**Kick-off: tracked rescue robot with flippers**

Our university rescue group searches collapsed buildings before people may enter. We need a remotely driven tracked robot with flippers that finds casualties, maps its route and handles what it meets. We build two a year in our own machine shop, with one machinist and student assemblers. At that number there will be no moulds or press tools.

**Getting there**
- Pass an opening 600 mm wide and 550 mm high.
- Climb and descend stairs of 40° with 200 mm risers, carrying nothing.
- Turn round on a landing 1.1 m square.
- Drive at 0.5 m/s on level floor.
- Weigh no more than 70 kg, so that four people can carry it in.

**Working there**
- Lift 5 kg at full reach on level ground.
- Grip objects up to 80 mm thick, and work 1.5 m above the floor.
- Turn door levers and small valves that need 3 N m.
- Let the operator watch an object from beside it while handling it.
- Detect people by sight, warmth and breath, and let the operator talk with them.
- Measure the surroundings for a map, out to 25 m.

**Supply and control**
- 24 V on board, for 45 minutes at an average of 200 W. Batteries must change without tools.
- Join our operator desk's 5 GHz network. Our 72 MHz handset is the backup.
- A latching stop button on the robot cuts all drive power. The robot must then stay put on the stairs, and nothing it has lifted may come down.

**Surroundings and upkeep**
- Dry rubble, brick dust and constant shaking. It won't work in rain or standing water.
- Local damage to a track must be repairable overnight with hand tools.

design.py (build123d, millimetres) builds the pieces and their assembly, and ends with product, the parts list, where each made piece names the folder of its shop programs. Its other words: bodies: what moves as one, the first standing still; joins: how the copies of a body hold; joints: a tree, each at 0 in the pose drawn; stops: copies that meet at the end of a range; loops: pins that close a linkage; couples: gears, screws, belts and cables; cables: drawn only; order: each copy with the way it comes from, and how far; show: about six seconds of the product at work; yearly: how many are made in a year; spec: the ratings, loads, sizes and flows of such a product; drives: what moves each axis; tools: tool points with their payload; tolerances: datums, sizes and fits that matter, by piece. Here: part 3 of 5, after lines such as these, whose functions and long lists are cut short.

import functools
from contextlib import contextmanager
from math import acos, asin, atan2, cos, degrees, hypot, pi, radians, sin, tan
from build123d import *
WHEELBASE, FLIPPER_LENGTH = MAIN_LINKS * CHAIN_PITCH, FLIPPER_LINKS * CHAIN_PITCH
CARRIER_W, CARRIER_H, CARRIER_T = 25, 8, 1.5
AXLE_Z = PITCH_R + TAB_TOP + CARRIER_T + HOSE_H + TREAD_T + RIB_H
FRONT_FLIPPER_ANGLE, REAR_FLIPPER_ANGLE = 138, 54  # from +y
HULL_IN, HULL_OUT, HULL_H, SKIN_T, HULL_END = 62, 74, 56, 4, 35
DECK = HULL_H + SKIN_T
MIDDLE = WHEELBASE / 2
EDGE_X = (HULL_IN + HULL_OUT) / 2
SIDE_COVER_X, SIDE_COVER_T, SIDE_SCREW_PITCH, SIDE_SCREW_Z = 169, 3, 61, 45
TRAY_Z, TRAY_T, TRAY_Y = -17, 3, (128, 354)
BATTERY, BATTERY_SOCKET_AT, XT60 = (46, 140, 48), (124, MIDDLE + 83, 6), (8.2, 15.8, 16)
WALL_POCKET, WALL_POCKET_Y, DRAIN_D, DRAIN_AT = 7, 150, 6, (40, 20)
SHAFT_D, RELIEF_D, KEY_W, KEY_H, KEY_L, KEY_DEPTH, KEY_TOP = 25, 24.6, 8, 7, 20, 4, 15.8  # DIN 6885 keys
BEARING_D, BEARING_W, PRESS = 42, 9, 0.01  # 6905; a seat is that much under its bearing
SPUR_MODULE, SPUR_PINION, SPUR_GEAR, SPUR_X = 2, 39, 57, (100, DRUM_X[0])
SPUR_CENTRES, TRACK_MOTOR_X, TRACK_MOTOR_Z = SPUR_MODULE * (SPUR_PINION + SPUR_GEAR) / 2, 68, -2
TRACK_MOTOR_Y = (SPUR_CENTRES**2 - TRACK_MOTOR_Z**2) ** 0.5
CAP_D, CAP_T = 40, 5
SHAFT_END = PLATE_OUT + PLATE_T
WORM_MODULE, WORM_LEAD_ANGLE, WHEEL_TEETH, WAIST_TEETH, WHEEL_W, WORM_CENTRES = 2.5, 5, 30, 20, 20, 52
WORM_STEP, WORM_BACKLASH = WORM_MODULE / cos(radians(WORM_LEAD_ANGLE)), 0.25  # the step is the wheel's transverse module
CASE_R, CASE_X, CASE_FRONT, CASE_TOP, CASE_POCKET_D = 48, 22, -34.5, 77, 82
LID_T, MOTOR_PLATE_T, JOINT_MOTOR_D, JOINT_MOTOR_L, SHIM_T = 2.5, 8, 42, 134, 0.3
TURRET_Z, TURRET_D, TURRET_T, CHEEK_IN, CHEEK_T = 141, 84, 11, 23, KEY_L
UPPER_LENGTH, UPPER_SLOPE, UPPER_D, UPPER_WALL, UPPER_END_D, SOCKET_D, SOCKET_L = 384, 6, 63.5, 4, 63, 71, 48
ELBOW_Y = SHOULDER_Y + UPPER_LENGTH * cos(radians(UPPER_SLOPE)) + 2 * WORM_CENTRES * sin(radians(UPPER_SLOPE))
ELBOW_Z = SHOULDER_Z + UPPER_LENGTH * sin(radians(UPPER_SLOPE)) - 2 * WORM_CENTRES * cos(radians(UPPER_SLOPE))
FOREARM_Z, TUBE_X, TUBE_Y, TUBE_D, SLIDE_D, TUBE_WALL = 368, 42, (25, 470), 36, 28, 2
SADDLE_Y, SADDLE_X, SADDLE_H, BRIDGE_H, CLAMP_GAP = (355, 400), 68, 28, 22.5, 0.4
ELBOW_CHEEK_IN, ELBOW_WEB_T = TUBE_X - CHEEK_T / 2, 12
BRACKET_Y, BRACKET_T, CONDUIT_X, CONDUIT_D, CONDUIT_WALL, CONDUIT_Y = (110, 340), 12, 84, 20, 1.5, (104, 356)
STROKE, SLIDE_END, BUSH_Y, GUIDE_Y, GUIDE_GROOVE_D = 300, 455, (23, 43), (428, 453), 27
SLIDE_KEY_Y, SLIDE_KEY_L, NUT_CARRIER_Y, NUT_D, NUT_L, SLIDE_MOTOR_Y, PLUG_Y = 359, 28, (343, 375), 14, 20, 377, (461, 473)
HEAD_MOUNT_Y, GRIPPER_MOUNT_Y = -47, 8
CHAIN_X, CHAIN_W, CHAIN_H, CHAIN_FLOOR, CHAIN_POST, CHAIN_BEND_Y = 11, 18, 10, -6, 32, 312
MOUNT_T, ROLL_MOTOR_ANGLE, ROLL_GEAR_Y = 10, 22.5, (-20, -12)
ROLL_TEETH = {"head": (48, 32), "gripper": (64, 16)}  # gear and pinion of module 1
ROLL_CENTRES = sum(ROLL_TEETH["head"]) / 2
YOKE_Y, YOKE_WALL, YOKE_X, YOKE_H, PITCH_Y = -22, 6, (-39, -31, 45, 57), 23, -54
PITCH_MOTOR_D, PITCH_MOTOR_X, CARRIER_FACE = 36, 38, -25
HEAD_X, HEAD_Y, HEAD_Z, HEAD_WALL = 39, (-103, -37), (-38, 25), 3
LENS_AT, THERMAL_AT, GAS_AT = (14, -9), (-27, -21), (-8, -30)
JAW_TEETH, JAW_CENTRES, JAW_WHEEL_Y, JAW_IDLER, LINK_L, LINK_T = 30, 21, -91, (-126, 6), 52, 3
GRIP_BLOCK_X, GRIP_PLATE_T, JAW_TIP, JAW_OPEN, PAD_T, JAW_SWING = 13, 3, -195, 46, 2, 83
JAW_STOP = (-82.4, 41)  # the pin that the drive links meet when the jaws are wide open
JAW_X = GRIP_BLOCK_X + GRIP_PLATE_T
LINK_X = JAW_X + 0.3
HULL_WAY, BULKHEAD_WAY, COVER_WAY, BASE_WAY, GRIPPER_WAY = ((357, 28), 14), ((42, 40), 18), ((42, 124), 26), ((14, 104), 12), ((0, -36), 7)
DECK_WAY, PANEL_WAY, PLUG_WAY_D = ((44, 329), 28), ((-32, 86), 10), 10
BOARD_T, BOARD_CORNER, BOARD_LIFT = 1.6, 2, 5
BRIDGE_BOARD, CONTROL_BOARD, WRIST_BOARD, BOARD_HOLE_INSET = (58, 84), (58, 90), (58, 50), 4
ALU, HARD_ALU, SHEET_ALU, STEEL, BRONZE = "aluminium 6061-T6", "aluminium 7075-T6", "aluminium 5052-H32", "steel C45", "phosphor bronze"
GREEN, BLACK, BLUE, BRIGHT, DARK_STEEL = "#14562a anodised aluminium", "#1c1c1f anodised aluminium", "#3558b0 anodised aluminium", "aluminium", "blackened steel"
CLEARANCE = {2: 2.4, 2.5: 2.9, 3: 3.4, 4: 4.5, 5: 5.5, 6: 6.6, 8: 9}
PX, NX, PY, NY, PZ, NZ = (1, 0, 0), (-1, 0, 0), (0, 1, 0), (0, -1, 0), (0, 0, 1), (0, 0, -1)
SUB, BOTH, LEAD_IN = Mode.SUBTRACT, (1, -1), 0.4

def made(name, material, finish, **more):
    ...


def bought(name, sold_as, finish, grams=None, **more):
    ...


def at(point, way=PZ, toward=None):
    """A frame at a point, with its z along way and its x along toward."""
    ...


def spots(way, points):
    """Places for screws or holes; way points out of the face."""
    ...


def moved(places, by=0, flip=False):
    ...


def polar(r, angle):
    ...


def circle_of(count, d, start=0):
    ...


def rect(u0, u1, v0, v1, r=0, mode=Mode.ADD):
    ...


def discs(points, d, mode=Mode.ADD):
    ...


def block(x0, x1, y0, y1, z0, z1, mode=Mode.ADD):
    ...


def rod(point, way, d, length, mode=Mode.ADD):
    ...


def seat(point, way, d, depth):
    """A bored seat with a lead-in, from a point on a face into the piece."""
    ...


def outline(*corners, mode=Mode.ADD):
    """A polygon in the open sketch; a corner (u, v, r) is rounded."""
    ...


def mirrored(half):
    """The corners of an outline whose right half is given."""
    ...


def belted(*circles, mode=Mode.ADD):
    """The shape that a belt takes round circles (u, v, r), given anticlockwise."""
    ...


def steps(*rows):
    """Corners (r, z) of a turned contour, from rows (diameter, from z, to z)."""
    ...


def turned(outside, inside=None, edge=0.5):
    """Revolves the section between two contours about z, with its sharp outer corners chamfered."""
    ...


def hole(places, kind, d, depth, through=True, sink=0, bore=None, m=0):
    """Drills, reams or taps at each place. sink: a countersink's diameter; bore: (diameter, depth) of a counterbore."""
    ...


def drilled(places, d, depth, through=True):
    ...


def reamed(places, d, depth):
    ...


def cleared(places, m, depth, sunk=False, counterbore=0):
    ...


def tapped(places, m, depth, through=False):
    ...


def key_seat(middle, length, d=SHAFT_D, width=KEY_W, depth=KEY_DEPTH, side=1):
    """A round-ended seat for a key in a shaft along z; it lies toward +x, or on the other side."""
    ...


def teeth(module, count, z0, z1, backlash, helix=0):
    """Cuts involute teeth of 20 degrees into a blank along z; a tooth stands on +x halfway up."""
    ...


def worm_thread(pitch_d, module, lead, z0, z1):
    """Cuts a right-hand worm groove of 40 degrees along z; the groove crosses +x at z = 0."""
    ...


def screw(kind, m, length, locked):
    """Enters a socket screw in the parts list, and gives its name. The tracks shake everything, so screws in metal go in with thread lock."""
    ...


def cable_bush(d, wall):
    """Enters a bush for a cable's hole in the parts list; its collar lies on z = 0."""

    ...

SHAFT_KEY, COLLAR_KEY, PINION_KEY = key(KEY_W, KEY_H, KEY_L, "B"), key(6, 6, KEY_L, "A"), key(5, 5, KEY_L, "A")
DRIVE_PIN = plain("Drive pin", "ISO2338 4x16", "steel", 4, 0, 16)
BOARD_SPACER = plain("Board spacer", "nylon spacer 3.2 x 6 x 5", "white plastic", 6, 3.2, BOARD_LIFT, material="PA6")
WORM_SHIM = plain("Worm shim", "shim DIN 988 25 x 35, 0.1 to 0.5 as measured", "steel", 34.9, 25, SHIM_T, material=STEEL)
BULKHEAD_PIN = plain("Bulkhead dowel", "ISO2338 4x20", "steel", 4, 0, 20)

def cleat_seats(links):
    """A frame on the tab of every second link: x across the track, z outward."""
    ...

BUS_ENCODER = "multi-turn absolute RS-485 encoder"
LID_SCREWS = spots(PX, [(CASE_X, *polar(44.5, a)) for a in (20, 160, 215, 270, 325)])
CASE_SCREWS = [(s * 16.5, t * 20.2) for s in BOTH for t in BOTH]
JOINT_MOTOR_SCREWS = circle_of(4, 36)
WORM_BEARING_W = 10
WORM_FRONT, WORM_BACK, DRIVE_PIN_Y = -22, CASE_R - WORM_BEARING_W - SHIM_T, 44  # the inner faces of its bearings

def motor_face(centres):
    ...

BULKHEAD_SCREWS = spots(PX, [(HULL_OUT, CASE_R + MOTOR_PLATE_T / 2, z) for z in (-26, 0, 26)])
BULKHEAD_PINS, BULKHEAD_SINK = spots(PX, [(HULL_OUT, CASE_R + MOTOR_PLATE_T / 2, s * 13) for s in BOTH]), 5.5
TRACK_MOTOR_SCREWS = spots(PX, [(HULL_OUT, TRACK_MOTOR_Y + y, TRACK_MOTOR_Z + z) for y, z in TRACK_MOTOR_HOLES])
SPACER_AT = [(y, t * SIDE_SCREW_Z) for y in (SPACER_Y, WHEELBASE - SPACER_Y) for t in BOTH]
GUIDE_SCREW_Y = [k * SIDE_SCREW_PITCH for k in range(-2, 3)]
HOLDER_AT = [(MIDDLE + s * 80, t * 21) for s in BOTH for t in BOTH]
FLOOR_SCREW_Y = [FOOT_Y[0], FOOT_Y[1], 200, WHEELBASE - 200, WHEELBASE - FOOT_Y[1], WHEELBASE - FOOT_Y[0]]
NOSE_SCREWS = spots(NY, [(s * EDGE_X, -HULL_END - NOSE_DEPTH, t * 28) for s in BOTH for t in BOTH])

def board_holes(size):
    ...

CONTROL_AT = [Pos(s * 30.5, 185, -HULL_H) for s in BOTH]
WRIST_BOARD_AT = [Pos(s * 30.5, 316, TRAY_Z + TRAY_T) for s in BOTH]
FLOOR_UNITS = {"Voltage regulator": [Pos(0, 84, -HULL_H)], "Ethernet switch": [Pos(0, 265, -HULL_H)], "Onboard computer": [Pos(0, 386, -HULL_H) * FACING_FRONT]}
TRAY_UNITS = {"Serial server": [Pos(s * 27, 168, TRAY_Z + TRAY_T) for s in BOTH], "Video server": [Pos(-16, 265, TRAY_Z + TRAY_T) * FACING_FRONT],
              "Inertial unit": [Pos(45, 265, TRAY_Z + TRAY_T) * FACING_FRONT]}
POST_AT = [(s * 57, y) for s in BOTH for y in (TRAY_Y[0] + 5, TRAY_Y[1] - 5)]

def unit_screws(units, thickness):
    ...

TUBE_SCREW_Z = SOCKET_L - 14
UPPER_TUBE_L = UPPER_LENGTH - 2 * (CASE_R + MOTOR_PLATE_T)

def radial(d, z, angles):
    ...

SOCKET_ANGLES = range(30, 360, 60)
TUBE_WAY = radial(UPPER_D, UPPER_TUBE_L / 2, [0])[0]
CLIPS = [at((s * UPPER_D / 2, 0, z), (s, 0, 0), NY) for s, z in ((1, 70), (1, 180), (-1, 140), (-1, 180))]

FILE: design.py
@made("Upper arm tube", ALU, BLACK)
def make_upper_arm_tube():
    """Its ends are turned to a push fit in the sockets, which carry the bending; the screws only keep it in."""
    end, length = SOCKET_L - MOTOR_PLATE_T + 0.5, UPPER_TUBE_L
    with BuildPart() as part:
        turned(steps((UPPER_END_D, 0, end), (UPPER_D, end, length - end), (UPPER_END_D, length - end, length)), steps((UPPER_D - 2 * UPPER_WALL, 0, length)), edge=0.4)
        for z in (TUBE_SCREW_Z - MOTOR_PLATE_T, UPPER_TUBE_L - TUBE_SCREW_Z + MOTOR_PLATE_T):
            tapped(radial(UPPER_END_D, z, SOCKET_ANGLES), 4, UPPER_WALL + 0.5, through=True)
        drilled([TUBE_WAY], 12, UPPER_WALL + 1.5)
        tapped(CLIPS, 4, UPPER_WALL + 0.5, through=True)
    return part.part


@bought("Cable clip", "P-clip 16 mm, stainless steel with rubber lining", "black plastic", 8)
def make_cable_clip():  # drawn without the lining that grips the cables
    with BuildPart() as part:
        with BuildSketch(Plane.XZ):
            rect(-6, 14, 0, 1.6)
            discs([(14, 9)], 18)
            discs([(14, 9)], 16, SUB)
        extrude(amount=6, both=True)
        rod((0, 0, 0), PZ, CLEARANCE[4], 1.6, SUB)
    return part.part


# ======================================================================== Forearm: y as on the robot, z from the tubes' axes

SADDLE_SCREW_Y, CLAMP_SCREW_Y = (363, 377.5, 392), (363, 392)
CLAMP_SCREWS = [(s * (TUBE_X + t * 22), y) for s in BOTH for t in BOTH for y in CLAMP_SCREW_Y]
CHAIN_TRAY_T = 3
CHAIN_TRAY_SCREWS = [(0, 366), (0, 390)]


def tube_seats():
    discs([(s * TUBE_X, 0) for s in BOTH], TUBE_D, SUB)


@made("Elbow cheek", HARD_ALU, BLACK)
def make_elbow_cheek():
    """Drawn about the elbow's axis; its hub is as long as the keys, which lie above and below the shaft."""
    a, b, top = SADDLE_Y[0] - ELBOW_Y, SADDLE_Y[1] - ELBOW_Y, FOREARM_Z - SADDLE_H - ELBOW_Z
    with BuildPart() as part:
        with BuildSketch(Plane.YZ):
            belted((0, 0, 25), (b - 2, top - 4, 4), (a + 2, top - 2, 2), (a + 8, top - 22, 8))
            belted((-36, 26, 7), (-50, 47, 6.5), (-67, 46, 6.5), mode=SUB)
        extrude(amount=ELBOW_WEB_T / 2, both=True)
        rod((-CHEEK_T / 2, 0, 0), PX, 48, CHEEK_T)
        seat((CHEEK_T / 2, 0, 0), NX, SHAFT_D + 0.02, CHEEK_T)
        block(-CHEEK_T, CHEEK_T, -KEY_W / 2, KEY_W / 2, -KEY_TOP, KEY_TOP, SUB)
        tapped(spots(PZ, [(0, y - ELBOW_Y, top) for y in SADDLE_SCREW_Y]), 6, 14)
    return part.part


@made("Forearm saddle", ALU, BLACK)
def make_forearm_saddle():
    with BuildPart() as part:
        with BuildSketch(Plane.XZ.offset(-SADDLE_Y[0])):
            half = [(17, -19, 6.5), (27, -SADDLE_H), (SADDLE_X - 12, -SADDLE_H), (SADDLE_X, -15, 3), (SADDLE_X, 0), (15, 0), (15, CHAIN_FLOOR - CHAIN_TRAY_T, 5.5)]
            outline(*mirrored(half))
            tube_seats()
        extrude(amount=SADDLE_Y[0] - SADDLE_Y[1])
        hole(spots(PZ, [(s * TUBE_X, y, -TUBE_D / 2 + 1) for s in BOTH for y in SADDLE_SCREW_Y]), "drill", CLEARANCE[6], SADDLE_H - TUBE_D / 2 + 1, bore=(10.5, 7.2))
        tapped(spots(PZ, [(*p, 0) for p in CLAMP_SCREWS]), 4, 9)
        tapped(spots(PZ, [(*p, CHAIN_FLOOR - CHAIN_TRAY_T) for p in CHAIN_TRAY_SCREWS]), 4, 10, through=True)
    return part.part


@made("Forearm bridge", ALU, BLACK)
def make_forearm_bridge():
    """It stands clear of the saddle, so that its screws clamp the tubes."""
    with BuildPart() as part:
        with BuildSketch(Plane.XZ.offset(-SADDLE_Y[0])):
            half = [(15, BRIDGE_H - 5, 5.5), (15, CLAMP_GAP), (SADDLE_X + 2, CLAMP_GAP), (SADDLE_X + 2, BRIDGE_H, 2)]
            outline(*mirrored(half))
            tube_seats()
        extrude(amount=SADDLE_Y[0] - SADDLE_Y[1])
        cleared(spots(PZ, [(*p, BRIDGE_H) for p in CLAMP_SCREWS]), 4, BRIDGE_H - CLAMP_GAP, counterbore=4.5)
    return part.part


@made("Conduit bracket", ALU, BLACK)
def make_conduit_bracket():
    with BuildPart() as part:
        with BuildSketch(Plane.XZ):
            half = [(20, 13, 5.5), (20, -12, 6), (31, -23, 6), (53, -23, 6), (64, -15, 8), (98, -15, 2), (98, 15, 2), (64, 15, 8), (54, 23, 6), (30, 23, 8), (21, 29, 4)]
            outline(*mirrored(half))
            discs([(s * TUBE_X, 0) for s in BOTH], TUBE_D + 0.2, SUB)
            discs([(s * CONDUIT_X, 0) for s in BOTH], CONDUIT_D + 0.2, SUB)
        extrude(amount=-BRACKET_T)
    return part.part


def tube(d, wall, length):
    turned(steps((d, 0, length)), steps((d - 2 * wall, 0, length)), edge=0)


@made("Conduit", ALU, BLACK)
def make_conduit():
    with BuildPart() as part:
        tube(CONDUIT_D, CONDUIT_WALL, CONDUIT_Y[1] - CONDUIT_Y[0])
    return part.part


@made("Chain tray", SHEET_ALU, BLACK)
def make_chain_tray():
    with BuildPart() as part:
        with BuildSketch(Plane.XY.offset(CHAIN_FLOOR)):
            half = [(9, SADDLE_Y[1], 2), (9, 334, 3), (21, 326, 3), (21, 124, 3)]
            outline(*mirrored(half))
        extrude(amount=CHAIN_TRAY_T, dir=NZ)
        cleared(spots(PZ, [(*p, CHAIN_FLOOR) for p in CHAIN_TRAY_SCREWS]), 4, CHAIN_TRAY_T)
        tapped(spots(PZ, [(s * CHAIN_X, 130, CHAIN_FLOOR) for s in BOTH]), 3, CHAIN_TRAY_T, through=True)
    return part.part


ENERGY_CHAIN, CHAIN_LINK = "energy chain 10 x 18, bend radius 19, with end brackets", 14


def chain_run(start, end, z, tongue):  # each energy chain is one part whose bend rolls with the slide; it is drawn as two rigid runs
    """A straight run of links on z, with an end bracket that reaches forward to the screw at tongue."""
    block(-CHAIN_W / 2, CHAIN_W / 2, start, end, z, z + CHAIN_H)
    block(-CHAIN_W / 2 + 2, CHAIN_W / 2 - 2, start, end, z + 1.5, z + CHAIN_H - 1.5, SUB)
    with Locations(*[(0, y + CHAIN_LINK / 2, z + CHAIN_H / 2) for y in range(int(start) + 3, int(end) - CHAIN_LINK, CHAIN_LINK)]):
        Box(CHAIN_W - 5, 7, CHAIN_H, mode=SUB)
    block(-6, 6, tongue - 5, start + 1, z, z + 1.5)
    cleared([at((0, tongue, z + 1.5))], 3, 1.5)


@bought("Energy chain fixed run", ENERGY_CHAIN, "black plastic", 30)
def make_energy_chain_fixed_run():
    outer = (CHAIN_POST + CHAIN_H - CHAIN_FLOOR) / 2
    with BuildPart() as part:
        with BuildSketch(Plane.XZ.offset(-CHAIN_BEND_Y)):
            rect(-CHAIN_W / 2, CHAIN_W / 2, CHAIN_FLOOR, CHAIN_FLOOR + CHAIN_H)
            rect(2 - CHAIN_W / 2, CHAIN_W / 2 - 2, CHAIN_FLOOR + 1.5, CHAIN_FLOOR + CHAIN_H - 1.5, mode=SUB)
        revolve(axis=Axis((0, CHAIN_BEND_Y, CHAIN_FLOOR + outer), PX), revolution_arc=180)
        chain_run(136, CHAIN_BEND_Y, CHAIN_FLOOR, 130)
    return part.part


def moving_run(mount_y):
    with BuildPart() as part:
        chain_run(12, CHAIN_BEND_Y - 0.2, CHAIN_POST, mount_y - MOUNT_T / 2)
    return part.part


bought("Head energy chain moving run", ENERGY_CHAIN, "black plastic", 40)(lambda: moving_run(HEAD_MOUNT_Y))
bought("Gripper energy chain moving run", ENERGY_CHAIN, "black plastic", 40)(lambda: moving_run(GRIPPER_MOUNT_Y))

# ---- One slide. Its pieces stand along z, which is the robot's y; +x points down.

PLUG_SCREW_Y, MOUNT_SCREW_Y, SLIDE_KEY_SEAT = TUBE_Y[1] - 4.5, 7, 10.4
SLIDE_MOTOR_SCREWS = circle_of(4, 24, 45)
TUBE_BORE, SLIDE_BORE = TUBE_D - 2 * TUBE_WALL, SLIDE_D - 2 * TUBE_WALL
SLIDE_DRIVE = f"gear motor 22 mm with rear flange, 24 V 30 W, 5:1, with {BUS_ENCODER}, thrust bearings and lead screw Tr8x2"


@made("Forearm tube", ALU, BLACK)
def make_forearm_tube():
    with BuildPart() as part:
        turned(steps((TUBE_D, *TUBE_Y)), steps((TUBE_BORE, *TUBE_Y)), edge=0)
        key_seat(SLIDE_KEY_Y - STROKE / 2, STROKE + SLIDE_KEY_L + 0.15, TUBE_D, KEY_W + 0.15, TUBE_WALL + 1)
        cleared(radial(TUBE_D, PLUG_SCREW_Y, (0, 180)), 4, 3)
    return part.part


@bought("Slide bush", "flanged plain bearing 28 x 32 x 20, steel with PTFE lining", "#c9c9c4 nickel", 30, material="steel C45")
def make_slide_bush():
    with BuildPart() as part:
        turned(steps((TUBE_D, BUSH_Y[0], TUBE_Y[0]), (TUBE_BORE - 0.1, TUBE_Y[0], BUSH_Y[1])), steps((SLIDE_D + 0.1, *BUSH_Y)), edge=0.3)
    return part.part


def slide_tube(mount_y):
    """It reaches back over its motor, so that bush and guide stand 107 apart at full stroke."""
    with BuildPart() as part:
        turned(steps((SLIDE_D, mount_y, GUIDE_Y[0]), (GUIDE_GROOVE_D, *GUIDE_Y), (SLIDE_D, GUIDE_Y[1], SLIDE_END)), steps((SLIDE_BORE, mount_y, SLIDE_END)), edge=0)
        key_seat(SLIDE_KEY_Y, SLIDE_KEY_L, SLIDE_D, KEY_W, TUBE_WALL + 1)
        cleared(radial(SLIDE_D, mount_y + MOUNT_SCREW_Y, (0, 180)), 3, 3)
    return part.part


@made("Head slide tube", ALU, "#38383a anodised aluminium")
def make_head_slide_tube():
    return slide_tube(HEAD_MOUNT_Y)


@made("Gripper slide tube", ALU, "#38383a anodised aluminium")
def make_gripper_slide_tube():
    return slide_tube(GRIPPER_MOUNT_Y)


@made("Slide key", "acetal (POM)", "black plastic")
def make_slide_key():
    """It runs in the outer tube's slot, takes the wrist's torque, and ends the stroke."""
    with BuildPart() as part:
        with BuildSketch(Plane((SLIDE_KEY_SEAT, 0, SLIDE_KEY_Y), x_dir=PZ, z_dir=PX)):
            SlotOverall(SLIDE_KEY_L - 0.04, KEY_W - 0.04)
        extrude(amount=KEY_H)
        cleared([at((SLIDE_KEY_SEAT + KEY_H, 0, SLIDE_KEY_Y), PX)], 3, KEY_H, sunk=True)
    return part.part


@bought("Slide guide", "piston guide ring 32 x 27 x 25, acetal with PTFE, slit", "white plastic", 8, material="acetal (POM)")
def make_slide_guide():
    a, b = GUIDE_Y[0] + 0.1, GUIDE_Y[1] - 0.1
    with BuildPart() as part:
        turned(steps((TUBE_BORE - 0.15, a, b)), steps((GUIDE_GROOVE_D + 0.02, a, b)), edge=0.3)
        block(0, TUBE_D, -0.75, 0.75, a, b, SUB)
    return part.part


@made("Nut carrier", ALU, BRIGHT)
def make_nut_carrier():
    a, b = NUT_CARRIER_Y
    with BuildPart() as part:
        turned(steps((SLIDE_BORE - 0.2, a, b)), steps((10, a, b - NUT_L), (NUT_D + 0.05, b - NUT_L, b)))
        key_seat(SLIDE_KEY_Y, SLIDE_KEY_L, SLIDE_BORE, KEY_W, SLIDE_BORE / 2 - SLIDE_KEY_SEAT)
        tapped(radial(2 * SLIDE_KEY_SEAT, SLIDE_KEY_Y, [0]), 3, 4, through=True)
    return part.part


@made("Slide motor plug", ALU, BLACK)
def make_slide_motor_plug():
    """Closes the outer tube's tail, and carries the motor."""
    a, b = PLUG_Y
    with BuildPart() as part:
        turned(steps((TUBE_BORE - 0.2, a, TUBE_Y[1]), (TUBE_D, TUBE_Y[1], b)), steps((PLUG_WAY_D, a, b)))
        cleared(spots(PZ, [(*p, b) for p in SLIDE_MOTOR_SCREWS]), 3, b - a, sunk=True)
        tapped(radial(TUBE_BORE, PLUG_SCREW_Y, (0, 180)), 4, 12, through=True)
    return part.part

@bought("Slide motor case", SLIDE_DRIVE, "steel", 170)
def make_slide_motor_case():
    a, b = SLIDE_MOTOR_Y, PLUG_Y[0]
    with BuildPart() as part:
        turned(steps((22, a, b - 5), (30, b - 5, b)), steps((8.2, a, a + 14), (0, a + 14, b)))
        tapped(spots(PZ, [(*p, b) for p in SLIDE_MOTOR_SCREWS]), 3, 5, through=True)
    return part.part


@bought("Lead screw", SLIDE_DRIVE, "steel", 110)
def make_lead_screw():
    with BuildPart() as part:
        turned(steps((8, NUT_CARRIER_Y[1] - NUT_L - STROKE - 4, SLIDE_MOTOR_Y + 13.9)))
    return part.part


@bought("Lead screw nut", SLIDE_DRIVE, "bronze", 18)
def make_lead_screw_nut():
    end = NUT_CARRIER_Y[1]
    with BuildPart() as part:
        turned(steps((NUT_D, end - NUT_L, end)), steps((8.1, end - NUT_L, end)))
    return part.part


# ======================================================================== Wrists: y = 0 is the slide tube's end, and the tool points to -y

ROLL_MOTOR_SCREWS = circle_of(3, 20)
YOKE_SCREWS = circle_of(4, 30, 45)
PITCH_MOTOR_SCREWS = circle_of(4, 26, 45)
TOOL_SCREWS = [(s * 8, t * 18.5) for s in BOTH for t in BOTH]
ROLL_DRIVE = f"planetary gear motor 26 mm, 24 V 40 W brushed, 4.5 N m (6.2 at peak), 40 rpm, square shaft end, with {BUS_ENCODER}"
PITCH_DRIVE = f"high-torque planetary gear motor 36 mm, 24 V 25 W, 15 N m (19 at peak), 7.5 rpm, square shaft end, with {BUS_ENCODER}"
JAW_DRIVE = f"planetary gear motor 22 mm, 24 V 10 W, 0.8 N m, 60 rpm, with {BUS_ENCODER}"
SPIGOT_L, PITCH_WAY_X, PITCH_WAY_D = 24, -18, 6


def roll_motor_at(side):
    x, z = polar(ROLL_CENTRES, ROLL_MOTOR_ANGLE)
    return at((side * x, 0, z), NY, (side * x, 0, z))


def wrist_mount(side):
    x, z = polar(ROLL_CENTRES, ROLL_MOTOR_ANGLE)
    post_x = CHAIN_X - TUBE_X
    with BuildPart() as part:
        with BuildSketch(Plane.XZ) as plate:
            belted((0, 0, 19), (side * x, z, 15.5))
            belted(*[(0, 0, 19), (side * (post_x + 5), CHAIN_POST - 2, 2), (side * (post_x - 5), CHAIN_POST - 2, 2)][::side])
            fillet(plate.vertices().filter_by(lambda v: v.Y > 19).sort_by(lambda v: abs(v.X))[0], 12)
        extrude(amount=MOUNT_T)
        seat((side * x, -MOUNT_T, z), PY, 13, MOUNT_T)
        rod((0, 0, 0), PY, SLIDE_D - 2 * TUBE_WALL - 0.15, SPIGOT_L)
        seat((0, -MOUNT_T, 0), PY, 24 - PRESS, 6)
        rod((0, -MOUNT_T, 0), PY, 17, MOUNT_T + SPIGOT_L, SUB)
        seat((0, SPIGOT_L, 0), NY, 21 - PRESS, 5.15)
        cleared([roll_motor_at(side) * Pos(*p, MOUNT_T) for p in ROLL_MOTOR_SCREWS], 3, MOUNT_T, sunk=True)
        tapped([at((0, MOUNT_SCREW_Y, s * 12), (0, 0, s)) for s in BOTH], 3, 4.5, through=True)
        tapped([at((side * post_x, -MOUNT_T / 2, CHAIN_POST))], 3, 8)
    return part.part


@made("Head wrist mount", ALU, BLACK)
def make_head_wrist_mount():
    return wrist_mount(1)


@made("Gripper wrist mount", ALU, BLACK)
def make_gripper_wrist_mount():
    return wrist_mount(-1)


def roll_gear(count):
    """Gear and wrist shaft in one."""
    with BuildPart() as part:
        turned(steps((11.97, YOKE_Y - 3, YOKE_Y), (40, YOKE_Y, ROLL_GEAR_Y[0]), (count + 2, *ROLL_GEAR_Y), (15, ROLL_GEAR_Y[1], -MOUNT_T), (12, -MOUNT_T, SPIGOT_L)), edge=0.3)
        teeth(1, count, *ROLL_GEAR_Y, 0.1)
        tapped([at((0, 0, SPIGOT_L))], 5, 10)
        tapped(spots(NZ, [(*p, YOKE_Y) for p in YOKE_SCREWS]), 4, ROLL_GEAR_Y[1] - YOKE_Y, through=True)
    return part.part


ROLL_SQUARE, PITCH_SQUARE, SQUARE_PLAY = 5, 8, 0.1


def roll_pinion(count, holes=()):
    a, b = -ROLL_GEAR_Y[1], -ROLL_GEAR_Y[0]
    with BuildPart() as part:
        turned(steps((count + 2, a, b)), steps((ROLL_SQUARE, a, b)), edge=0.2)
        teeth(1, count, a, b, 0.1)
        Box(ROLL_SQUARE + SQUARE_PLAY, ROLL_SQUARE + SQUARE_PLAY, 2 * b, mode=SUB)
        if holes:
            drilled(spots(PZ, [(*p, b) for p in holes]), 5, b - a)
    return part.part


@made("Head roll gear", HARD_ALU, BLUE)
def make_head_roll_gear():
    return roll_gear(ROLL_TEETH["head"][0])


@made("Head roll pinion", HARD_ALU, BLUE)
def make_head_roll_pinion():
    return roll_pinion(ROLL_TEETH["head"][1], circle_of(6, 19))


@made("Gripper roll gear", HARD_ALU, BLACK)
def make_gripper_roll_gear():
    return roll_gear(ROLL_TEETH["gripper"][0])


@made("Gripper roll pinion", HARD_ALU, BLACK)
def make_gripper_roll_pinion():
    return roll_pinion(ROLL_TEETH["gripper"][1])


@bought("Roll motor case", ROLL_DRIVE, "#c8c4b8 stainless steel", 165)
def make_roll_motor_case():
    with BuildPart() as part:
        turned(steps((20, -70, -62), (24, -62, -36), (26, -36, 0), (12.95, 0, 2)), steps((0, -70, -10), (7.7, -10, 2)))
        tapped(spots(PZ, [(*p, 0) for p in ROLL_MOTOR_SCREWS]), 3, 5)
    return part.part


@bought("Roll motor shaft", ROLL_DRIVE, "steel", 10)
def make_roll_motor_shaft():
    with BuildPart() as part:
        turned(steps((7.5, -9.9, -ROLL_GEAR_Y[1])), edge=0)
        block(-ROLL_SQUARE / 2, ROLL_SQUARE / 2, -ROLL_SQUARE / 2, ROLL_SQUARE / 2, -ROLL_GEAR_Y[1], -ROLL_GEAR_Y[0])
    return part.part


@made("Wrist yoke", HARD_ALU, BRIGHT)
def make_wrist_yoke():
    a, b, c, d = YOKE_X
    front, wall = PITCH_Y - YOKE_H, YOKE_Y - YOKE_WALL
    with BuildPart() as part:
        with BuildSketch(Plane.XY):
            outline((a, front), (b, front), (b, wall, 5.5), (c, wall, 5.5), (c, front), (d, front), (d, YOKE_Y, 2), (a, YOKE_Y, 2))
        extrude(amount=YOKE_H, both=True)
        seat((a, PITCH_Y, 0), PX, PITCH_MOTOR_D + 4, b - a)
        drilled([at((d, PITCH_Y, 0), PX)], PITCH_SQUARE, d - c)
        with Locations(((c + d) / 2, PITCH_Y, 0)):
            Box(d - c, PITCH_SQUARE + SQUARE_PLAY, PITCH_SQUARE + SQUARE_PLAY, mode=SUB)
        reamed([at((0, YOKE_Y, 0), PY)], 12, YOKE_WALL)
        cleared(spots(NY, [(x, wall, z) for x, z in YOKE_SCREWS]), 4, YOKE_WALL, sunk=True)
        drilled(spots(PX, [(d, PITCH_Y + y, z) for y, z in PITCH_MOTOR_SCREWS]), 7, d - c)  # a way for the motor's screws
    return part.part


@made("Pitch bush", BRONZE, "bronze")
def make_pitch_bush():
    with BuildPart() as part:
        turned(steps((PITCH_MOTOR_D + 3.95, 0, YOKE_X[1] - YOKE_X[0])), steps((PITCH_MOTOR_D + 0.1, 0, YOKE_X[1] - YOKE_X[0])), edge=0.4)
    return part.part


# ---- From here on y = 0 is the pitch axis.

CARRIER_X, CARRIER_R, CARRIER_WALL = (YOKE_X[1] + 0.3, -23, PITCH_MOTOR_X, YOKE_X[2] - 0.3), 21, 6


@made("Pitch carrier", HARD_ALU, BRIGHT)
def make_pitch_carrier():
    a, b, c, d = CARRIER_X
    with BuildPart() as part:
        with BuildSketch(Plane.YZ.offset(a)):
            belted((0, 0, CARRIER_R), (CARRIER_FACE + 2, 20, 2), (CARRIER_FACE + 2, -20, 2))
        extrude(amount=d - a)
        block(b, c, CARRIER_FACE + CARRIER_WALL, 30, -30, 30, SUB)
        seat((a, 0, 0), PX, PITCH_MOTOR_D + 0.05, b - a)
        seat((c, 0, 0), PX, 16, d - c)
        cleared(spots(PX, [(d, *p) for p in PITCH_MOTOR_SCREWS]), 3, d - c, sunk=True)
        tapped(spots(NY, [(x, CARRIER_FACE, z) for x, z in TOOL_SCREWS]), 3, CARRIER_WALL, through=True)
        drilled([at((PITCH_WAY_X, CARRIER_FACE, 0), NY)], PITCH_WAY_D, CARRIER_WALL)
    return part.part


@bought("Pitch motor case", PITCH_DRIVE, "#d8d6d0 stainless steel", 360)
def make_pitch_motor_case():
    back = YOKE_X[0] - PITCH_MOTOR_X
    with BuildPart() as part:
        turned(steps((PITCH_MOTOR_D, back, -60), (28, -60, -44), (PITCH_MOTOR_D, -44, 0), (15.95, 0, 2)), steps((0, back, -12), (12.2, -12, 2)))
        tapped(spots(PZ, [(*p, 0) for p in PITCH_MOTOR_SCREWS]), 3, 7)
    return part.part


@bought("Pitch motor shaft", PITCH_DRIVE, "steel", 20)
def make_pitch_motor_shaft():
    a, b = (x - PITCH_MOTOR_X for x in YOKE_X[2:])
    with BuildPart() as part:
        turned(steps((12, -11.9, a)), edge=0)
        block(-PITCH_SQUARE / 2, PITCH_SQUARE / 2, -PITCH_SQUARE / 2, PITCH_SQUARE / 2, a, b - 0.2)
        tapped([at((0, 0, b - 0.2))], 3, 8)
    return part.part


# ---- Sensor head

FACE_SCREWS = [(s * (HEAD_X - 4.5), z) for s in BOTH for z in (HEAD_Z[0] + 4.5, HEAD_Z[1] - 4.5)]
FACE_Y = HEAD_Y[0] - HEAD_WALL
HEAD_CABLE_AT, FACE_BOSS_L, JUNCTION = (8, -44), 12, (36, (-90, -40.5), 12)
JUNCTION_UNDER = HEAD_Z[1] - HEAD_WALL - JUNCTION[2]
JUNCTION_SCREWS = spots(PX, [(HEAD_X, y, HEAD_Z[1] - 10) for y in (-85, -46)]) + [at((HEAD_X - 8, -76, HEAD_Z[1]))]


@made("Head shell", "PA12", "#26262a plastic")
def make_head_shell():
    w = HEAD_WALL
    with BuildPart() as part:
        with BuildSketch(Plane.XZ.offset(-HEAD_Y[1])):
            rect(-HEAD_X, HEAD_X, *HEAD_Z, 4)
        extrude(amount=HEAD_Y[1] - HEAD_Y[0])
        with BuildSketch(Plane.XZ.offset(-CARRIER_FACE)):
            rect(-28, 28, -HEAD_Z[1], HEAD_Z[1], 2)
        extrude(amount=CARRIER_FACE - HEAD_Y[1])
        with BuildSketch(Plane.XZ.offset(w - HEAD_Y[1])):
            rect(w - HEAD_X, HEAD_X - w, HEAD_Z[0] + w, HEAD_Z[1] - w, 1)
        extrude(amount=HEAD_Y[1] - HEAD_Y[0], mode=SUB)
        for x, z in FACE_SCREWS:
            rod((x, HEAD_Y[0], z), PY, 8.6, FACE_BOSS_L)
        cleared(JUNCTION_SCREWS, 3, w)
        block(-24, 24, CARRIER_FACE - 4, HEAD_Y[1] - 2 * w, -22, 22, SUB)
        drilled([at((*HEAD_CABLE_AT, HEAD_Z[1]))], 13, w + 1)
        drilled([at((PITCH_WAY_X, CARRIER_FACE, 0), PY)], PITCH_WAY_D + 4, 4)
        cleared(spots(NY, [(x, CARRIER_FACE - 4, z) for x, z in TOOL_SCREWS]), 3, 4)
        drilled(spots(NY, [(x, HEAD_Y[0], z) for x, z in FACE_SCREWS]), 2.3, 10, through=False)
    return part.part


@made("Head face", "PA12", "#26262a plastic")
def make_head_face():
    with BuildPart() as part:
        with BuildSketch(Plane.XZ.offset(-HEAD_Y[0])):
            rect(-HEAD_X, HEAD_X, *HEAD_Z, 4)
            for place, d in ((LENS_AT, 14.4), (THERMAL_AT, 10.4), (GAS_AT, 7.4)):
                discs([place], d, SUB)
        extrude(amount=HEAD_WALL)
        drilled(spots(NY, [(x, FACE_Y, z) for x, z in FACE_SCREWS]), 3.2, HEAD_WALL)
        drilled([at((LENS_AT[0], FACE_Y, LENS_AT[1] + 16), NY)], 3, HEAD_WALL)
    return part.part


@bought("Head junction", "junction box with terminals, 24 ways, 24 V 3 A", "#3f8f4f plastic", 18)
def make_head_junction():
    """The head's looms plug into it through the shell's top."""
    (wide, (a, b), _), x = JUNCTION, HEAD_X - HEAD_WALL
    with BuildPart() as part:
        with BuildSketch(Plane.XZ.offset(-b)):
            rect(x - wide, x, JUNCTION_UNDER, HEAD_Z[1] - HEAD_WALL, 1.5)
        extrude(amount=b - a)
        tapped(moved(JUNCTION_SCREWS, -HEAD_WALL), 3, 6)
    return part.part


@bought("Face screw", "TAPPING 2.9x9.5", "stainless steel")
def make_face_screw():
    with BuildPart() as part:
        turned([(0.8, -9.5), (1.45, -8), (1.45, 0), (2.8, 0), (2.8, 1.2), (1.8, 2.2)], edge=0)
        for w, l in ((3, 0.7), (0.7, 3)):
            block(-w / 2, w / 2, -l / 2, l / 2, 1, 2.2, SUB)
    return part.part


@bought("Lamp ring", "LED ring 40 mm, 12 white lamps, 12 V 1.5 W", "#e8e4d4 plastic", 5)
def make_lamp_ring():
    with BuildPart() as part:
        turned(steps((40, 0, 1.6)), steps((24, 0, 1.6)), edge=0)
        with Locations((0, 0, 2.2)), PolarLocations(16, 12):
            Box(4, 3, 1.2)
    return part.part


STRIP_L = 54
STRIPS = [Pos(-6, y, HEAD_Z[1]) for y in (-56, -97)] + [at((HEAD_X, -75, -7), PX, PY)]


@bought("Lamp strip", "LED strip 54 x 9, 3 white lamps, 12 V 0.7 W, self-adhesive", "#e8e4d4 plastic", 1)
def make_lamp_strip():
    with BuildPart() as part:
        block(-STRIP_L / 2, STRIP_L / 2, -4.5, 4.5, 0, 0.8)
        with Locations((0, 0, 1.4)), GridLocations(STRIP_L / 3, 1, 3, 1):
            Box(5, 5, 1.2)
    return part.part


@bought("Thermal camera", "thermal camera core 16 x 16, 12 V 0.7 W", "#8c3040 paint", 14)
def make_thermal_camera():
    with BuildPart() as part:
        block(-7.5, 7.5, -7.5, 7.5, -22, 0)
        turned(steps((10, 0, 6)), steps((0, 0, 5), (6, 5, 6)), edge=0.3)
    return part.part


@bought("Gas sensor", "CO2 and temperature sensor with microphone, RS-485, 5 V 0.3 W", "#e8e4d4 plastic", 6)
def make_gas_sensor():
    with BuildPart() as part:
        turned(steps((7, -14, 0), (13, 0, 2.5)), steps((0, -14, 1.5), (5, 1.5, 2.5)), edge=0.3)
    return part.part


# ---- Gripper

JAW_WORM_STEP = 1 / cos(radians(WORM_LEAD_ANGLE))
JAW_WORM_PD = 2 * JAW_CENTRES - JAW_TEETH * JAW_WORM_STEP
GRIP_FLANGE, GRIP_WALL, GRIP_NOSE = CARRIER_FACE - 4, (-74, -70), (-118, -104)
GRIP_SCREWS, NOSE_BLOCK_SCREWS = [(-62, s * 12) for s in BOTH], [(-113.5, s * 4.5) for s in BOTH]
JAW_MOTOR_SCREWS = circle_of(3, 17, 90)
JAW_FLAT, JAW_FLAT_ANGLE = 3, 90 / JAW_TEETH  # a quarter of a tooth off, so that the two wheels mesh half a lead apart
JAW_WORM_SOCKET, JAW_WORM_HUB = (4.02, 8.5), 12  # the hub's set screw stands that far behind the thread's middle


@made("Gripper body", ALU, BLACK)
def make_gripper_body():
    with BuildPart() as part:
        with BuildSketch(Plane.YZ):
            half = [(CARRIER_FACE, 22), (GRIP_FLANGE, 22), (GRIP_FLANGE, 15.2), (GRIP_WALL[0], 15.2)]
            outline(*half, *[(y, -z) for y, z in half[::-1]])
        extrude(amount=GRIP_BLOCK_X, both=True)
        seat((0, CARRIER_FACE, 0), NY, 22.2, CARRIER_FACE - GRIP_WALL[1])
        reamed([at((0, GRIP_WALL[0], 0), NY)], 10, GRIP_WALL[1] - GRIP_WALL[0])
        cleared(spots(NY, [(x, GRIP_WALL[0], z) for x, z in JAW_MOTOR_SCREWS]), 2, 4, sunk=True)
        cleared(spots(NY, [(x, GRIP_FLANGE, z) for x, z in TOOL_SCREWS]), 3, 4)
        tapped([at((s * GRIP_BLOCK_X, *p), (s, 0, 0)) for p in GRIP_SCREWS for s in BOTH], 3, 6)
        drilled([at((*GRIPPER_WAY[0], -15.2), NZ)], GRIPPER_WAY[1], 5)
    return part.part


@made("Gripper nose", ALU, BLACK)
def make_gripper_nose():
    with BuildPart() as part:
        block(-GRIP_BLOCK_X, GRIP_BLOCK_X, *GRIP_NOSE, -8.5, 8.5)
        seat((0, GRIP_NOSE[1], 0), NY, 14 - PRESS, 5)
        rod((0, GRIP_NOSE[1], 0), NY, 9, 6, SUB)
        tapped([at((s * GRIP_BLOCK_X, *p), (s, 0, 0)) for p in NOSE_BLOCK_SCREWS for s in BOTH], 3, 6)
    return part.part


@made("Gripper plate", HARD_ALU, BLACK)
def make_gripper_plate():
    with BuildPart() as part:
        with BuildSketch(Plane.YZ.offset(GRIP_BLOCK_X)):
            y, z = JAW_IDLER
            belted((-58, -12, 4.5), (-58, 12, 4.5), (JAW_WHEEL_Y, JAW_CENTRES, 8), (y, z, 5), (y, -z, 5), (JAW_WHEEL_Y, -JAW_CENTRES, 8))
            for s in BOTH:
                belted((JAW_WHEEL_Y, s * JAW_CENTRES, 7), (JAW_STOP[0], s * JAW_STOP[1], 5))
            rect(-101, -75, -7, 7, 4, SUB)
        extrude(amount=GRIP_PLATE_T)
        face = lambda points: spots(PX, [(JAW_X, *p) for p in points])
        cleared(face(GRIP_SCREWS + NOSE_BLOCK_SCREWS), 3, GRIP_PLATE_T, sunk=True)
        reamed(face([(JAW_WHEEL_Y, s * JAW_CENTRES) for s in BOTH]), 8, GRIP_PLATE_T)
        reamed(face([(y, s * z) for s in BOTH]), 4.05, GRIP_PLATE_T)
        reamed(face([(JAW_STOP[0], s * JAW_STOP[1]) for s in BOTH]), 3.98, GRIP_PLATE_T)
    return part.part


@bought("Jaw motor case", JAW_DRIVE, "steel", 75)
def make_jaw_motor_case():
    with BuildPart() as part:
        turned(steps((22, -44, 0), (9.95, 0, 2)), steps((0, -44, -8), (4.2, -8, 2)), edge=0.3)
        tapped(spots(PZ, [(*p, 0) for p in JAW_MOTOR_SCREWS]), 2, 4)
    return part.part


@bought("Jaw motor shaft", JAW_DRIVE, "steel", 2)
def make_jaw_motor_shaft():
    with BuildPart() as part:
        turned(steps((4, -7.9, 13)), edge=0.3)
        block(1.5, 3, -2, 2, 5, 13, SUB)
    return part.part


@made("Jaw worm", STEEL, "steel")
def make_jaw_worm():
    """Stands along z, with the thread's middle at 0 and the motor toward +z."""
    shoulder, end, (socket, depth) = GRIP_NOSE[1] - JAW_WHEEL_Y, 15.5, JAW_WORM_SOCKET
    with BuildPart() as part:
        turned(steps((6 + 2 * PRESS, shoulder - 5, shoulder), (9, shoulder, -8), (JAW_WORM_PD + 2, -8, 8), (9.2, 8, end)), steps((0, shoulder - 5, end - depth), (socket, end - depth, end)), edge=0.3)
        worm_thread(JAW_WORM_PD, 1, pi * JAW_WORM_STEP, -8, 8)
        tapped(radial(9.2, JAW_WORM_HUB, [0]), 3, 3.5, through=True)
    return part.part


@made("Jaw wheel", BRONZE, "bronze")
def make_jaw_wheel():
    """Worm wheel and its axle in one; the drive links sit on the squares at its ends."""
    end, hub = LINK_X + LINK_T, GRIP_BLOCK_X - 0.2
    with BuildPart() as part:
        turned(steps((7.95, -end, -hub), (12, -hub, -4), (JAW_TEETH * JAW_WORM_STEP + 2, -4, 4), (12, 4, hub), (7.95, hub, end)), edge=0.3)
        teeth(1, JAW_TEETH, -4, 4, 0.12, WORM_LEAD_ANGLE)
        with Locations(Rot(0, 0, JAW_FLAT_ANGLE)):
            with PolarLocations(0, 4):
                for s in BOTH:
                    block(JAW_FLAT, 6, -5, 5, s * LINK_X, s * end, SUB)
        tapped([at((0, 0, end), PZ), at((0, 0, -end), NZ)], 3, 7)
    return part.part


@made("Drive link", "stainless steel 304", "stainless steel")
def make_drive_link():
    with BuildPart() as part:
        with BuildSketch():
            belted((0, 0, 7.5), (LINK_L, 0, 5))
            RectangleRounded(2 * JAW_FLAT + SQUARE_PLAY, 2 * JAW_FLAT + SQUARE_PLAY, 0.5, mode=SUB)
        extrude(amount=LINK_T)
        reamed([at((LINK_L, 0, LINK_T))], 3.98, LINK_T)
    return part.part


@made("Idler link", "stainless steel 304", "stainless steel")
def make_idler_link():
    with BuildPart() as part:
        with BuildSketch():
            belted((0, 0, 5), (LINK_L, 0, 5))
        extrude(amount=LINK_T)
        reamed(spots(PZ, [(x, 0, LINK_T) for x in (0, LINK_L)]), 3.98, LINK_T)
    return part.part


JAW_PINS = [(JAW_WHEEL_Y, JAW_CENTRES + LINK_L), (JAW_IDLER[0], JAW_IDLER[1] + LINK_L)]
PAD_Y = (JAW_TIP + 1, JAW_TIP + 27)


@made("Jaw", ALU, BLACK)
def make_jaw():
    """The upper jaw, wide open."""
    (a, b), (c, d), face = *JAW_PINS, JAW_OPEN + PAD_T
    with BuildPart() as part:
        with BuildSketch(Plane.YZ):
            outline((a + 7, b + 8, 5), (c - 2, d + 8, 12), (c - 26, d + 8, 12), (JAW_TIP, face + 5, 2), (JAW_TIP, face), (PAD_Y[1] + 1, face), (c - 26, d, 6.5), (c - 12, d, 6.5), (c - 2, d - 7, 6), (a + 7, b - 4, 5))
        extrude(amount=JAW_X, both=True)
        with BuildSketch(Plane.XY.offset(face - 5)):
            rect(-9, 9, PAD_Y[1] + 4, c - 9, 4)
            rect(-10, 10, c + 9, a - 9, 4)
        extrude(amount=50, mode=SUB)
        reamed(spots(PX, [(JAW_X, *p) for p in JAW_PINS]), 4.05, 2 * JAW_X)
    return part.part


@made("Jaw pad", "rubber NR", "black rubber")
def make_jaw_pad():
    with BuildPart() as part:
        with BuildSketch(Plane.XY.offset(JAW_OPEN)):
            rect(1 - JAW_X, JAW_X - 1, *PAD_Y, 2)
        extrude(amount=PAD_T)
    return part.part


# ======================================================================== Where each copy stands, what moves with it, and the order of assembly

PLACES, BODIES, JOINS, JOINTS, COUPLES, LOOPS, STOPS, DRIVES = {}, {"frame": []}, [], [], [], [], [], []
ORDER = [[]]
HERE, HALF_TURN_X, HALF_TURN_Y, HALF_TURN_Z = Location(), Rot(180, 0, 0), Rot(0, 180, 0), Rot(0, 0, 180)


def point(frame, p=(0, 0, 0)):
    return [round(v, 3) for v in (frame * Pos(*p)).position]


def heading(frame, way):
    return [round(v, 5) + 0.0 for v in (frame * Pos(*way)).position - frame.position]


def along_x(angle=0):
    """Lays a turned piece along x, with its own x at that angle from y."""
    return Rot(angle, 0, 0) * at((0, 0, 0), PX, PY)


def add_copy(name, place, body):
    PLACES.setdefault(name, []).append(place)
    BODIES.setdefault(body, []).append(copy := f"{name}-{len(PLACES[name])}")
    return copy


def step(copies, frame=HERE, way=None, travel=0, **how):
    ORDER[-1].append({"put": list(copies), **({"from": heading(frame, way), "travel": travel} if way else {}), **how})
    return copies


def put(name, frame, body="frame", way=None, travel=0, places=HERE, **how):
    """Places one copy, or a list of them, in one step. They come from way, as seen in the frame."""
    copies = step([add_copy(name, frame * p, body) for p in (places if isinstance(places, list) else [places])], frame, way, travel, **how)
    return copies if isinstance(places, list) else copies[0]


def put_each(name, frame, places, body, travel):
    """Brings a copy to each place along that place's z, in one step for each direction."""
    ways = {}
    for p in places:
        ways.setdefault(tuple(heading(frame * p, PZ)), []).append(add_copy(name, frame * p, body))
    return sum((step(copies, HERE, way, travel) for way, copies in ways.items()), [])


def fasten(kind, m, length, frame, places, body="frame", locked=True):
    return put_each(screw(kind, m, length, locked), frame, places, body, length + 1)


@contextmanager
def group(name, frame=HERE, way=None, travel=0):
    """What is put inside is built on the bench, and then goes on as one."""
    ORDER.append([])
    yield
    inside = ORDER.pop()
    ORDER[-1].append({"group": name, "steps": inside})
    step(["@" + name], frame, way, travel)


def fit_bearing(number, frame, z, inner_body, outer_body, way, travel, seat=None, shaft=None):
    rings = step([add_copy(f"Bearing {number} {side} ring", frame * Pos(0, 0, z), body) for side, body in (("inner", inner_body), ("outer", outer_body))], frame, way, travel)
    # Shafts are drawn at the bearing's bore, and are finished to a light push fit (j5)
    JOINS.extend([ring, mate, "press"] for ring, mate in zip(rings, (shaft, seat)) if mate)
    return rings


def fit_key(name, frame, middle, body, floor=SHAFT_D / 2 - KEY_DEPTH):
    return put(name, frame, body, PX, 8, Pos(floor, 0, middle))


def fit_motor(case, shaft, frame, case_body, shaft_body, way=None, travel=0, turn=0):
    return step([add_copy(case, frame, case_body), add_copy(shaft, frame * Rot(0, 0, turn), shaft_body)], frame, way, travel)


def fit_cap(frame, z, body):
    put("Pivot cap", frame, body, PZ, 6, Pos(0, 0, z))
    fasten("Sunk", 8, 20, frame, [Pos(0, 0, z + CAP_T)], body)


def fit_bush(place, d, wall, into, body="frame"):
    JOINS.append([put(cable_bush(d, wall), place, body, PZ, wall + 2), into, "glue"])


def hinge(name, on_body, frame, axis, span=None, p=(0, 0, 0), moves=None, **more):
    JOINTS.append({"name": name, "type": "hinge", "on": on_body, "moves": moves or name, "at": point(frame, p), "axis": heading(frame, axis), **({"range": span} if span else {}), **more})


def drive(joint, by, rated, peak, speed, **more):
    DRIVES.append({"joint": joint, "by": by, "rated": rated, "peak": peak, "speed": speed, **more})


def worm_place(centres, count, key_angle):
    """Where a worm lies when its wheel's keyway stands at that angle."""
    return Pos(0, 0, centres) * Rot(0, (key_angle - 90) * count, 0) * at((0, 0, 0), PY, NZ)


def fit_worm(joint, case, case_body, wheel, count, centres, key_angle, plate, plate_place, screw_seat):
    """Screws a worm into its case, and adds its rear bearing and its motor on a plate."""
    body, axis, face = joint + " worm", case * worm_place(centres, count, key_angle), case * motor_face(centres)
    kind = "Shoulder" if joint == "shoulder" else "Joint"
    worm = put("Worm", axis, body, PZ, 82, lead=round(pi * WORM_STEP, 4), at=point(axis))
    fit_bearing("7003", axis, WORM_BACK, body, case_body, PZ, 11, shaft=worm)
    put(WORM_SHIM, axis, case_body, PZ, 2, Pos(0, 0, CASE_R - SHIM_T))  # under the motor's plate it sets the worm's two bearings to no play
    with group(joint + " motor", case, PY, 20):
        plate = put(plate, case, case_body, places=plate_place)
        motor = step([add_copy(kind + " motor case", face * Pos(0, 0, MOTOR_PLATE_T) * HALF_TURN_X, case_body),
                      add_copy(kind + " motor shaft", axis * Pos(0, 0, CASE_R + MOTOR_PLATE_T) * HALF_TURN_X, body)], case, PY, 26)
        fasten("Sunk", 4, 14, face, spots(NZ, [(*p, 0) for p in JOINT_MOTOR_SCREWS]), case_body)
        JOINS.append([put(DRIVE_PIN, axis, body, PX, 14, at((-8, 0, DRIVE_PIN_Y), PX)), motor[1], "press"])
    fasten("Cap", 5, 12 if screw_seat < MOTOR_PLATE_T else 16, face, spots(PZ, [(*p, screw_seat) for p in CASE_SCREWS]), case_body)
    hinge(body, case_body, axis, PZ)
    COUPLES.append({"follows": body, "drive": joint, "ratio": count, "between": [worm, wheel]})
    return worm, motor, plate


def worm_drive(joint, case, case_body, shaft, shaft_body, key_angle, plate, plate_place, screw_seat, reach):
    """One of the four closed worm drives, round its shaft."""
    axle = case * along_x(key_angle)
    housing = put("Worm case", case, case_body)
    small = fit_bearing("7201", case * at((0, 0, WORM_CENTRES), PY), WORM_FRONT - WORM_BEARING_W, joint + " worm", case_body, PZ, 82, housing)
    rings = fit_bearing("6905", axle, -20, shaft_body, case_body, PZ, 44, housing)
    with group(joint + " wheel", axle, PZ, reach + 25):
        shaft = put(shaft, axle, shaft_body)
        for side in (HERE, HALF_TURN_Z):
            fit_key(SHAFT_KEY, axle * side, 0, shaft_body)
        wheel = put("Worm wheel", axle, shaft_body, PZ, reach + 12)
    with group(joint + " lid", axle, PZ, reach):
        lid = put("Worm case lid", case * along_x(), case_body)
        rings += fit_bearing("6905", axle, 11, shaft_body, case_body, NZ, 10, lid)
    fasten("Sunk", 3, 8, case, LID_SCREWS, case_body)
    worm, motor, plate = fit_worm(joint, case, case_body, wheel, WHEEL_TEETH, WORM_CENTRES, key_angle, plate, plate_place, screw_seat)
    JOINS.extend([[small[0], worm, "press"], [rings[0], shaft, "press"], [rings[2], shaft, "press"], [wheel, shaft, "glue"]])  # retaining compound keeps the keys from working
    drive(joint, motor, *((155, 230, 15) if joint == "shoulder" else (110, 190, 21)), brake=True)  # 0.177 N m through gearhead (72%) and worm (45%)
    return shaft, plate


def fit_boards(name, size, frames, frame, lift=0, pad_on=None):
    """Boards on spacers; a pad leads the heat of a bridge board into the metal under it."""
    for f in frames:
        holes = [Pos(*p, lift) for p in board_holes(size)]
        put(BOARD_SPACER, frame * f, way=PZ, travel=6, places=holes)
        if pad_on:
            JOINS.append([put("Thermal pad", frame * f, way=PZ, travel=6, places=Pos(0, 0, lift)), pad_on, "glue"])
        put(name, frame * f, way=PZ, travel=10, places=Pos(0, 0, lift + BOARD_LIFT))
        fasten("Button", 3, 12 if lift else 10, frame * f, moved(holes, BOARD_LIFT + BOARD_T))


def fit_units(units, kind, length, thickness):
    for name, frames in units.items():
        put(name, FRONT, way=PZ, travel=30, places=frames)
    fasten(kind, 3, length, FRONT, unit_screws(units, thickness))


def fit_cleats(kind, loop, links, rivets, body):
    """The carriers are riveted to the chain's tabs, metal on metal; each tread is glued over its hose and into its carrier."""
    # The cleats are riveted on the bench, before the chain is laid on and closed
    seats, reach = cleat_seats(links), 110
    carriers = put(f"{kind} cleat carrier", loop, body, PX, reach, seats)
    put_each("Cleat rivet", loop, [s * Pos(x, 0, CARRIER_T) for s in seats for x in rivets], body, 12)
    hoses = put_each(f"{kind} cleat hose", loop, seats, body, 10)
    treads = put(f"{kind} cleat tread", loop, body, PX, reach, seats)
    for held in (carriers, sorted(hoses, key=lambda copy: int(copy.split("-")[-1]))):
        JOINS.extend([tread, mate, "glue"] for tread, mate in zip(treads, held))


# ---- Hull

FRONT, REAR = Pos(0, 0, AXLE_Z), Pos(0, WHEELBASE, AXLE_Z) * HALF_TURN_Z
ENDS = {"front": (FRONT, FRONT_FLIPPER_ANGLE, "left"), "rear": (REAR, 180 - REAR_FLIPPER_ANGLE, "right")}  # each end holds the motor of one track
SIDES = {"left": HERE, "right": HALF_TURN_Y}
PINION_ANGLE = degrees(atan2(TRACK_MOTOR_Z, TRACK_MOTOR_Y))
PINION_TURN = PINION_ANGLE + 180 + 180 / SPUR_PINION - (90 - PINION_ANGLE) * SPUR_GEAR / SPUR_PINION
PINION = Pos(0, TRACK_MOTOR_Y, TRACK_MOTOR_Z)
WALLS, SHAFTS, TRACK_MOTORS, SPROCKETS, HUBS = {}, {}, {}, {}, {}


def fit_guides(face, wall, kind, lengths):
    """A chain guide below and a rail strip above. The face's x points to the chain, and their screws come through the wall behind it."""
    for (name, turn), length in zip((("Chain guide", HALF_TURN_X), ("Rail strip", HERE)), lengths):
        put(name, face, way=PX, travel=5, places=turn)
        fasten(kind, 4, length, face * turn, spots(NX, [(-wall, y, SIDE_SCREW_Z) for y in GUIDE_SCREW_Y]), locked=False)


def hull_side(end, way=None):
    frame, _, side = ENDS[end]
    with group(side + " hull side", frame, way, 280):
        WALLS[side] = put("Hull side", frame)
        fit_bush(frame * at((HULL_OUT, *HULL_WAY[0]), PX), HULL_WAY[1], HULL_OUT - HULL_IN, WALLS[side])
        fit_bush(frame * at((HULL_IN + WALL_POCKET, *BATTERY_SOCKET_AT[1:]), NX), PLUG_WAY_D, HULL_OUT - HULL_IN - WALL_POCKET, WALLS[side])
        fit_guides(frame * Pos(HULL_OUT, MIDDLE, 0), HULL_OUT - HULL_IN, "Sunk", (25, 20))
        put("Cover spacer", frame, way=PX, travel=5, places=spots(PX, [(HULL_OUT, *p) for p in SPACER_AT]))
        fasten("Sunk", 5, 20, frame, spots(NX, [(HULL_IN, *p) for p in SPACER_AT]))
        holder = put("Battery holder", frame, way=PX, travel=100)
        fasten("Button", 4, 8, frame, spots(PX, [(HULL_OUT + 4, *p) for p in HOLDER_AT]))
        JOINS.append([put("Battery socket", frame, way=PX, travel=18, places=at(BATTERY_SOCKET_AT, PX, PY)), holder, "glue"])


hull_side("front")
for end, (frame, angle, side) in ENDS.items():
    with group(end + " axle", FRONT, NX, 440):
        SHAFTS[end], bulkhead = worm_drive(end + " flippers", frame, "frame", "Flipper shaft", end + " flippers", angle, "Bulkhead", HERE, MOTOR_PLATE_T, SHAFT_END)
        (x, z), d = BULKHEAD_WAY
        fit_bush(frame * at((x, CASE_R + MOTOR_PLATE_T, z), PY), d, MOTOR_PLATE_T, bulkhead)
    hinge(end + " flippers", "frame", frame, PX, [-180, 180])
hull_side("rear", PX)
for frame, _, driven in ENDS.values():
    for side in SIDES:  # a bulkhead floats on its screws until the shaft turns freely, and is dowelled there
        wall = frame * (HERE if side == driven else HALF_TURN_Y)
        fasten("Cap", 5, 16, wall, moved(BULKHEAD_SCREWS, -BULKHEAD_SINK))
        JOINS.extend([dowel, WALLS[side], "press"] for dowel in put(BULKHEAD_PIN, wall, way=PX, travel=21, places=moved(BULKHEAD_PINS, -20)))
    motor_at = frame * PINION * along_x() * Pos(0, 0, TRACK_MOTOR_X)
    TRACK_MOTORS[driven] = fit_motor("Track motor case", "Track motor shaft", motor_at, "frame", driven + " pinion", NZ, 280, PINION_TURN)
    fasten("Sunk", 5, 16, frame, TRACK_MOTOR_SCREWS)
    put("Nose", frame, way=NY, travel=20)
    fasten("Cap", 5, 20, frame, moved(NOSE_SCREWS, -12))

with group("floor", FRONT, NZ, 90):
    put("Floor", FRONT)
    fit_boards("Control board", CONTROL_BOARD, CONTROL_AT, FRONT)
    fit_units(FLOOR_UNITS, "Sunk", 8, SKIN_T)
    put("Tray post", FRONT, way=PZ, travel=5, places=[Pos(*p, -HULL_H) for p in POST_AT])
    fasten("Sunk", 4, 12, FRONT, spots(NZ, [(*p, -DECK) for p in POST_AT]))
    with group("tray", FRONT, PZ, 10):
        put("Electronics tray", FRONT)
        fit_units(TRAY_UNITS, "Button", 6, TRAY_T)
        fit_boards("Wrist driver board", WRIST_BOARD, WRIST_BOARD_AT, FRONT)
    fasten("Button", 4, 10, FRONT, spots(PZ, [(*p, TRAY_Z + TRAY_T) for p in POST_AT]))
fasten("Sunk", 5, 12, FRONT, spots(NZ, [(s * EDGE_X, y, -DECK) for y in FLOOR_SCREW_Y for s in BOTH]))
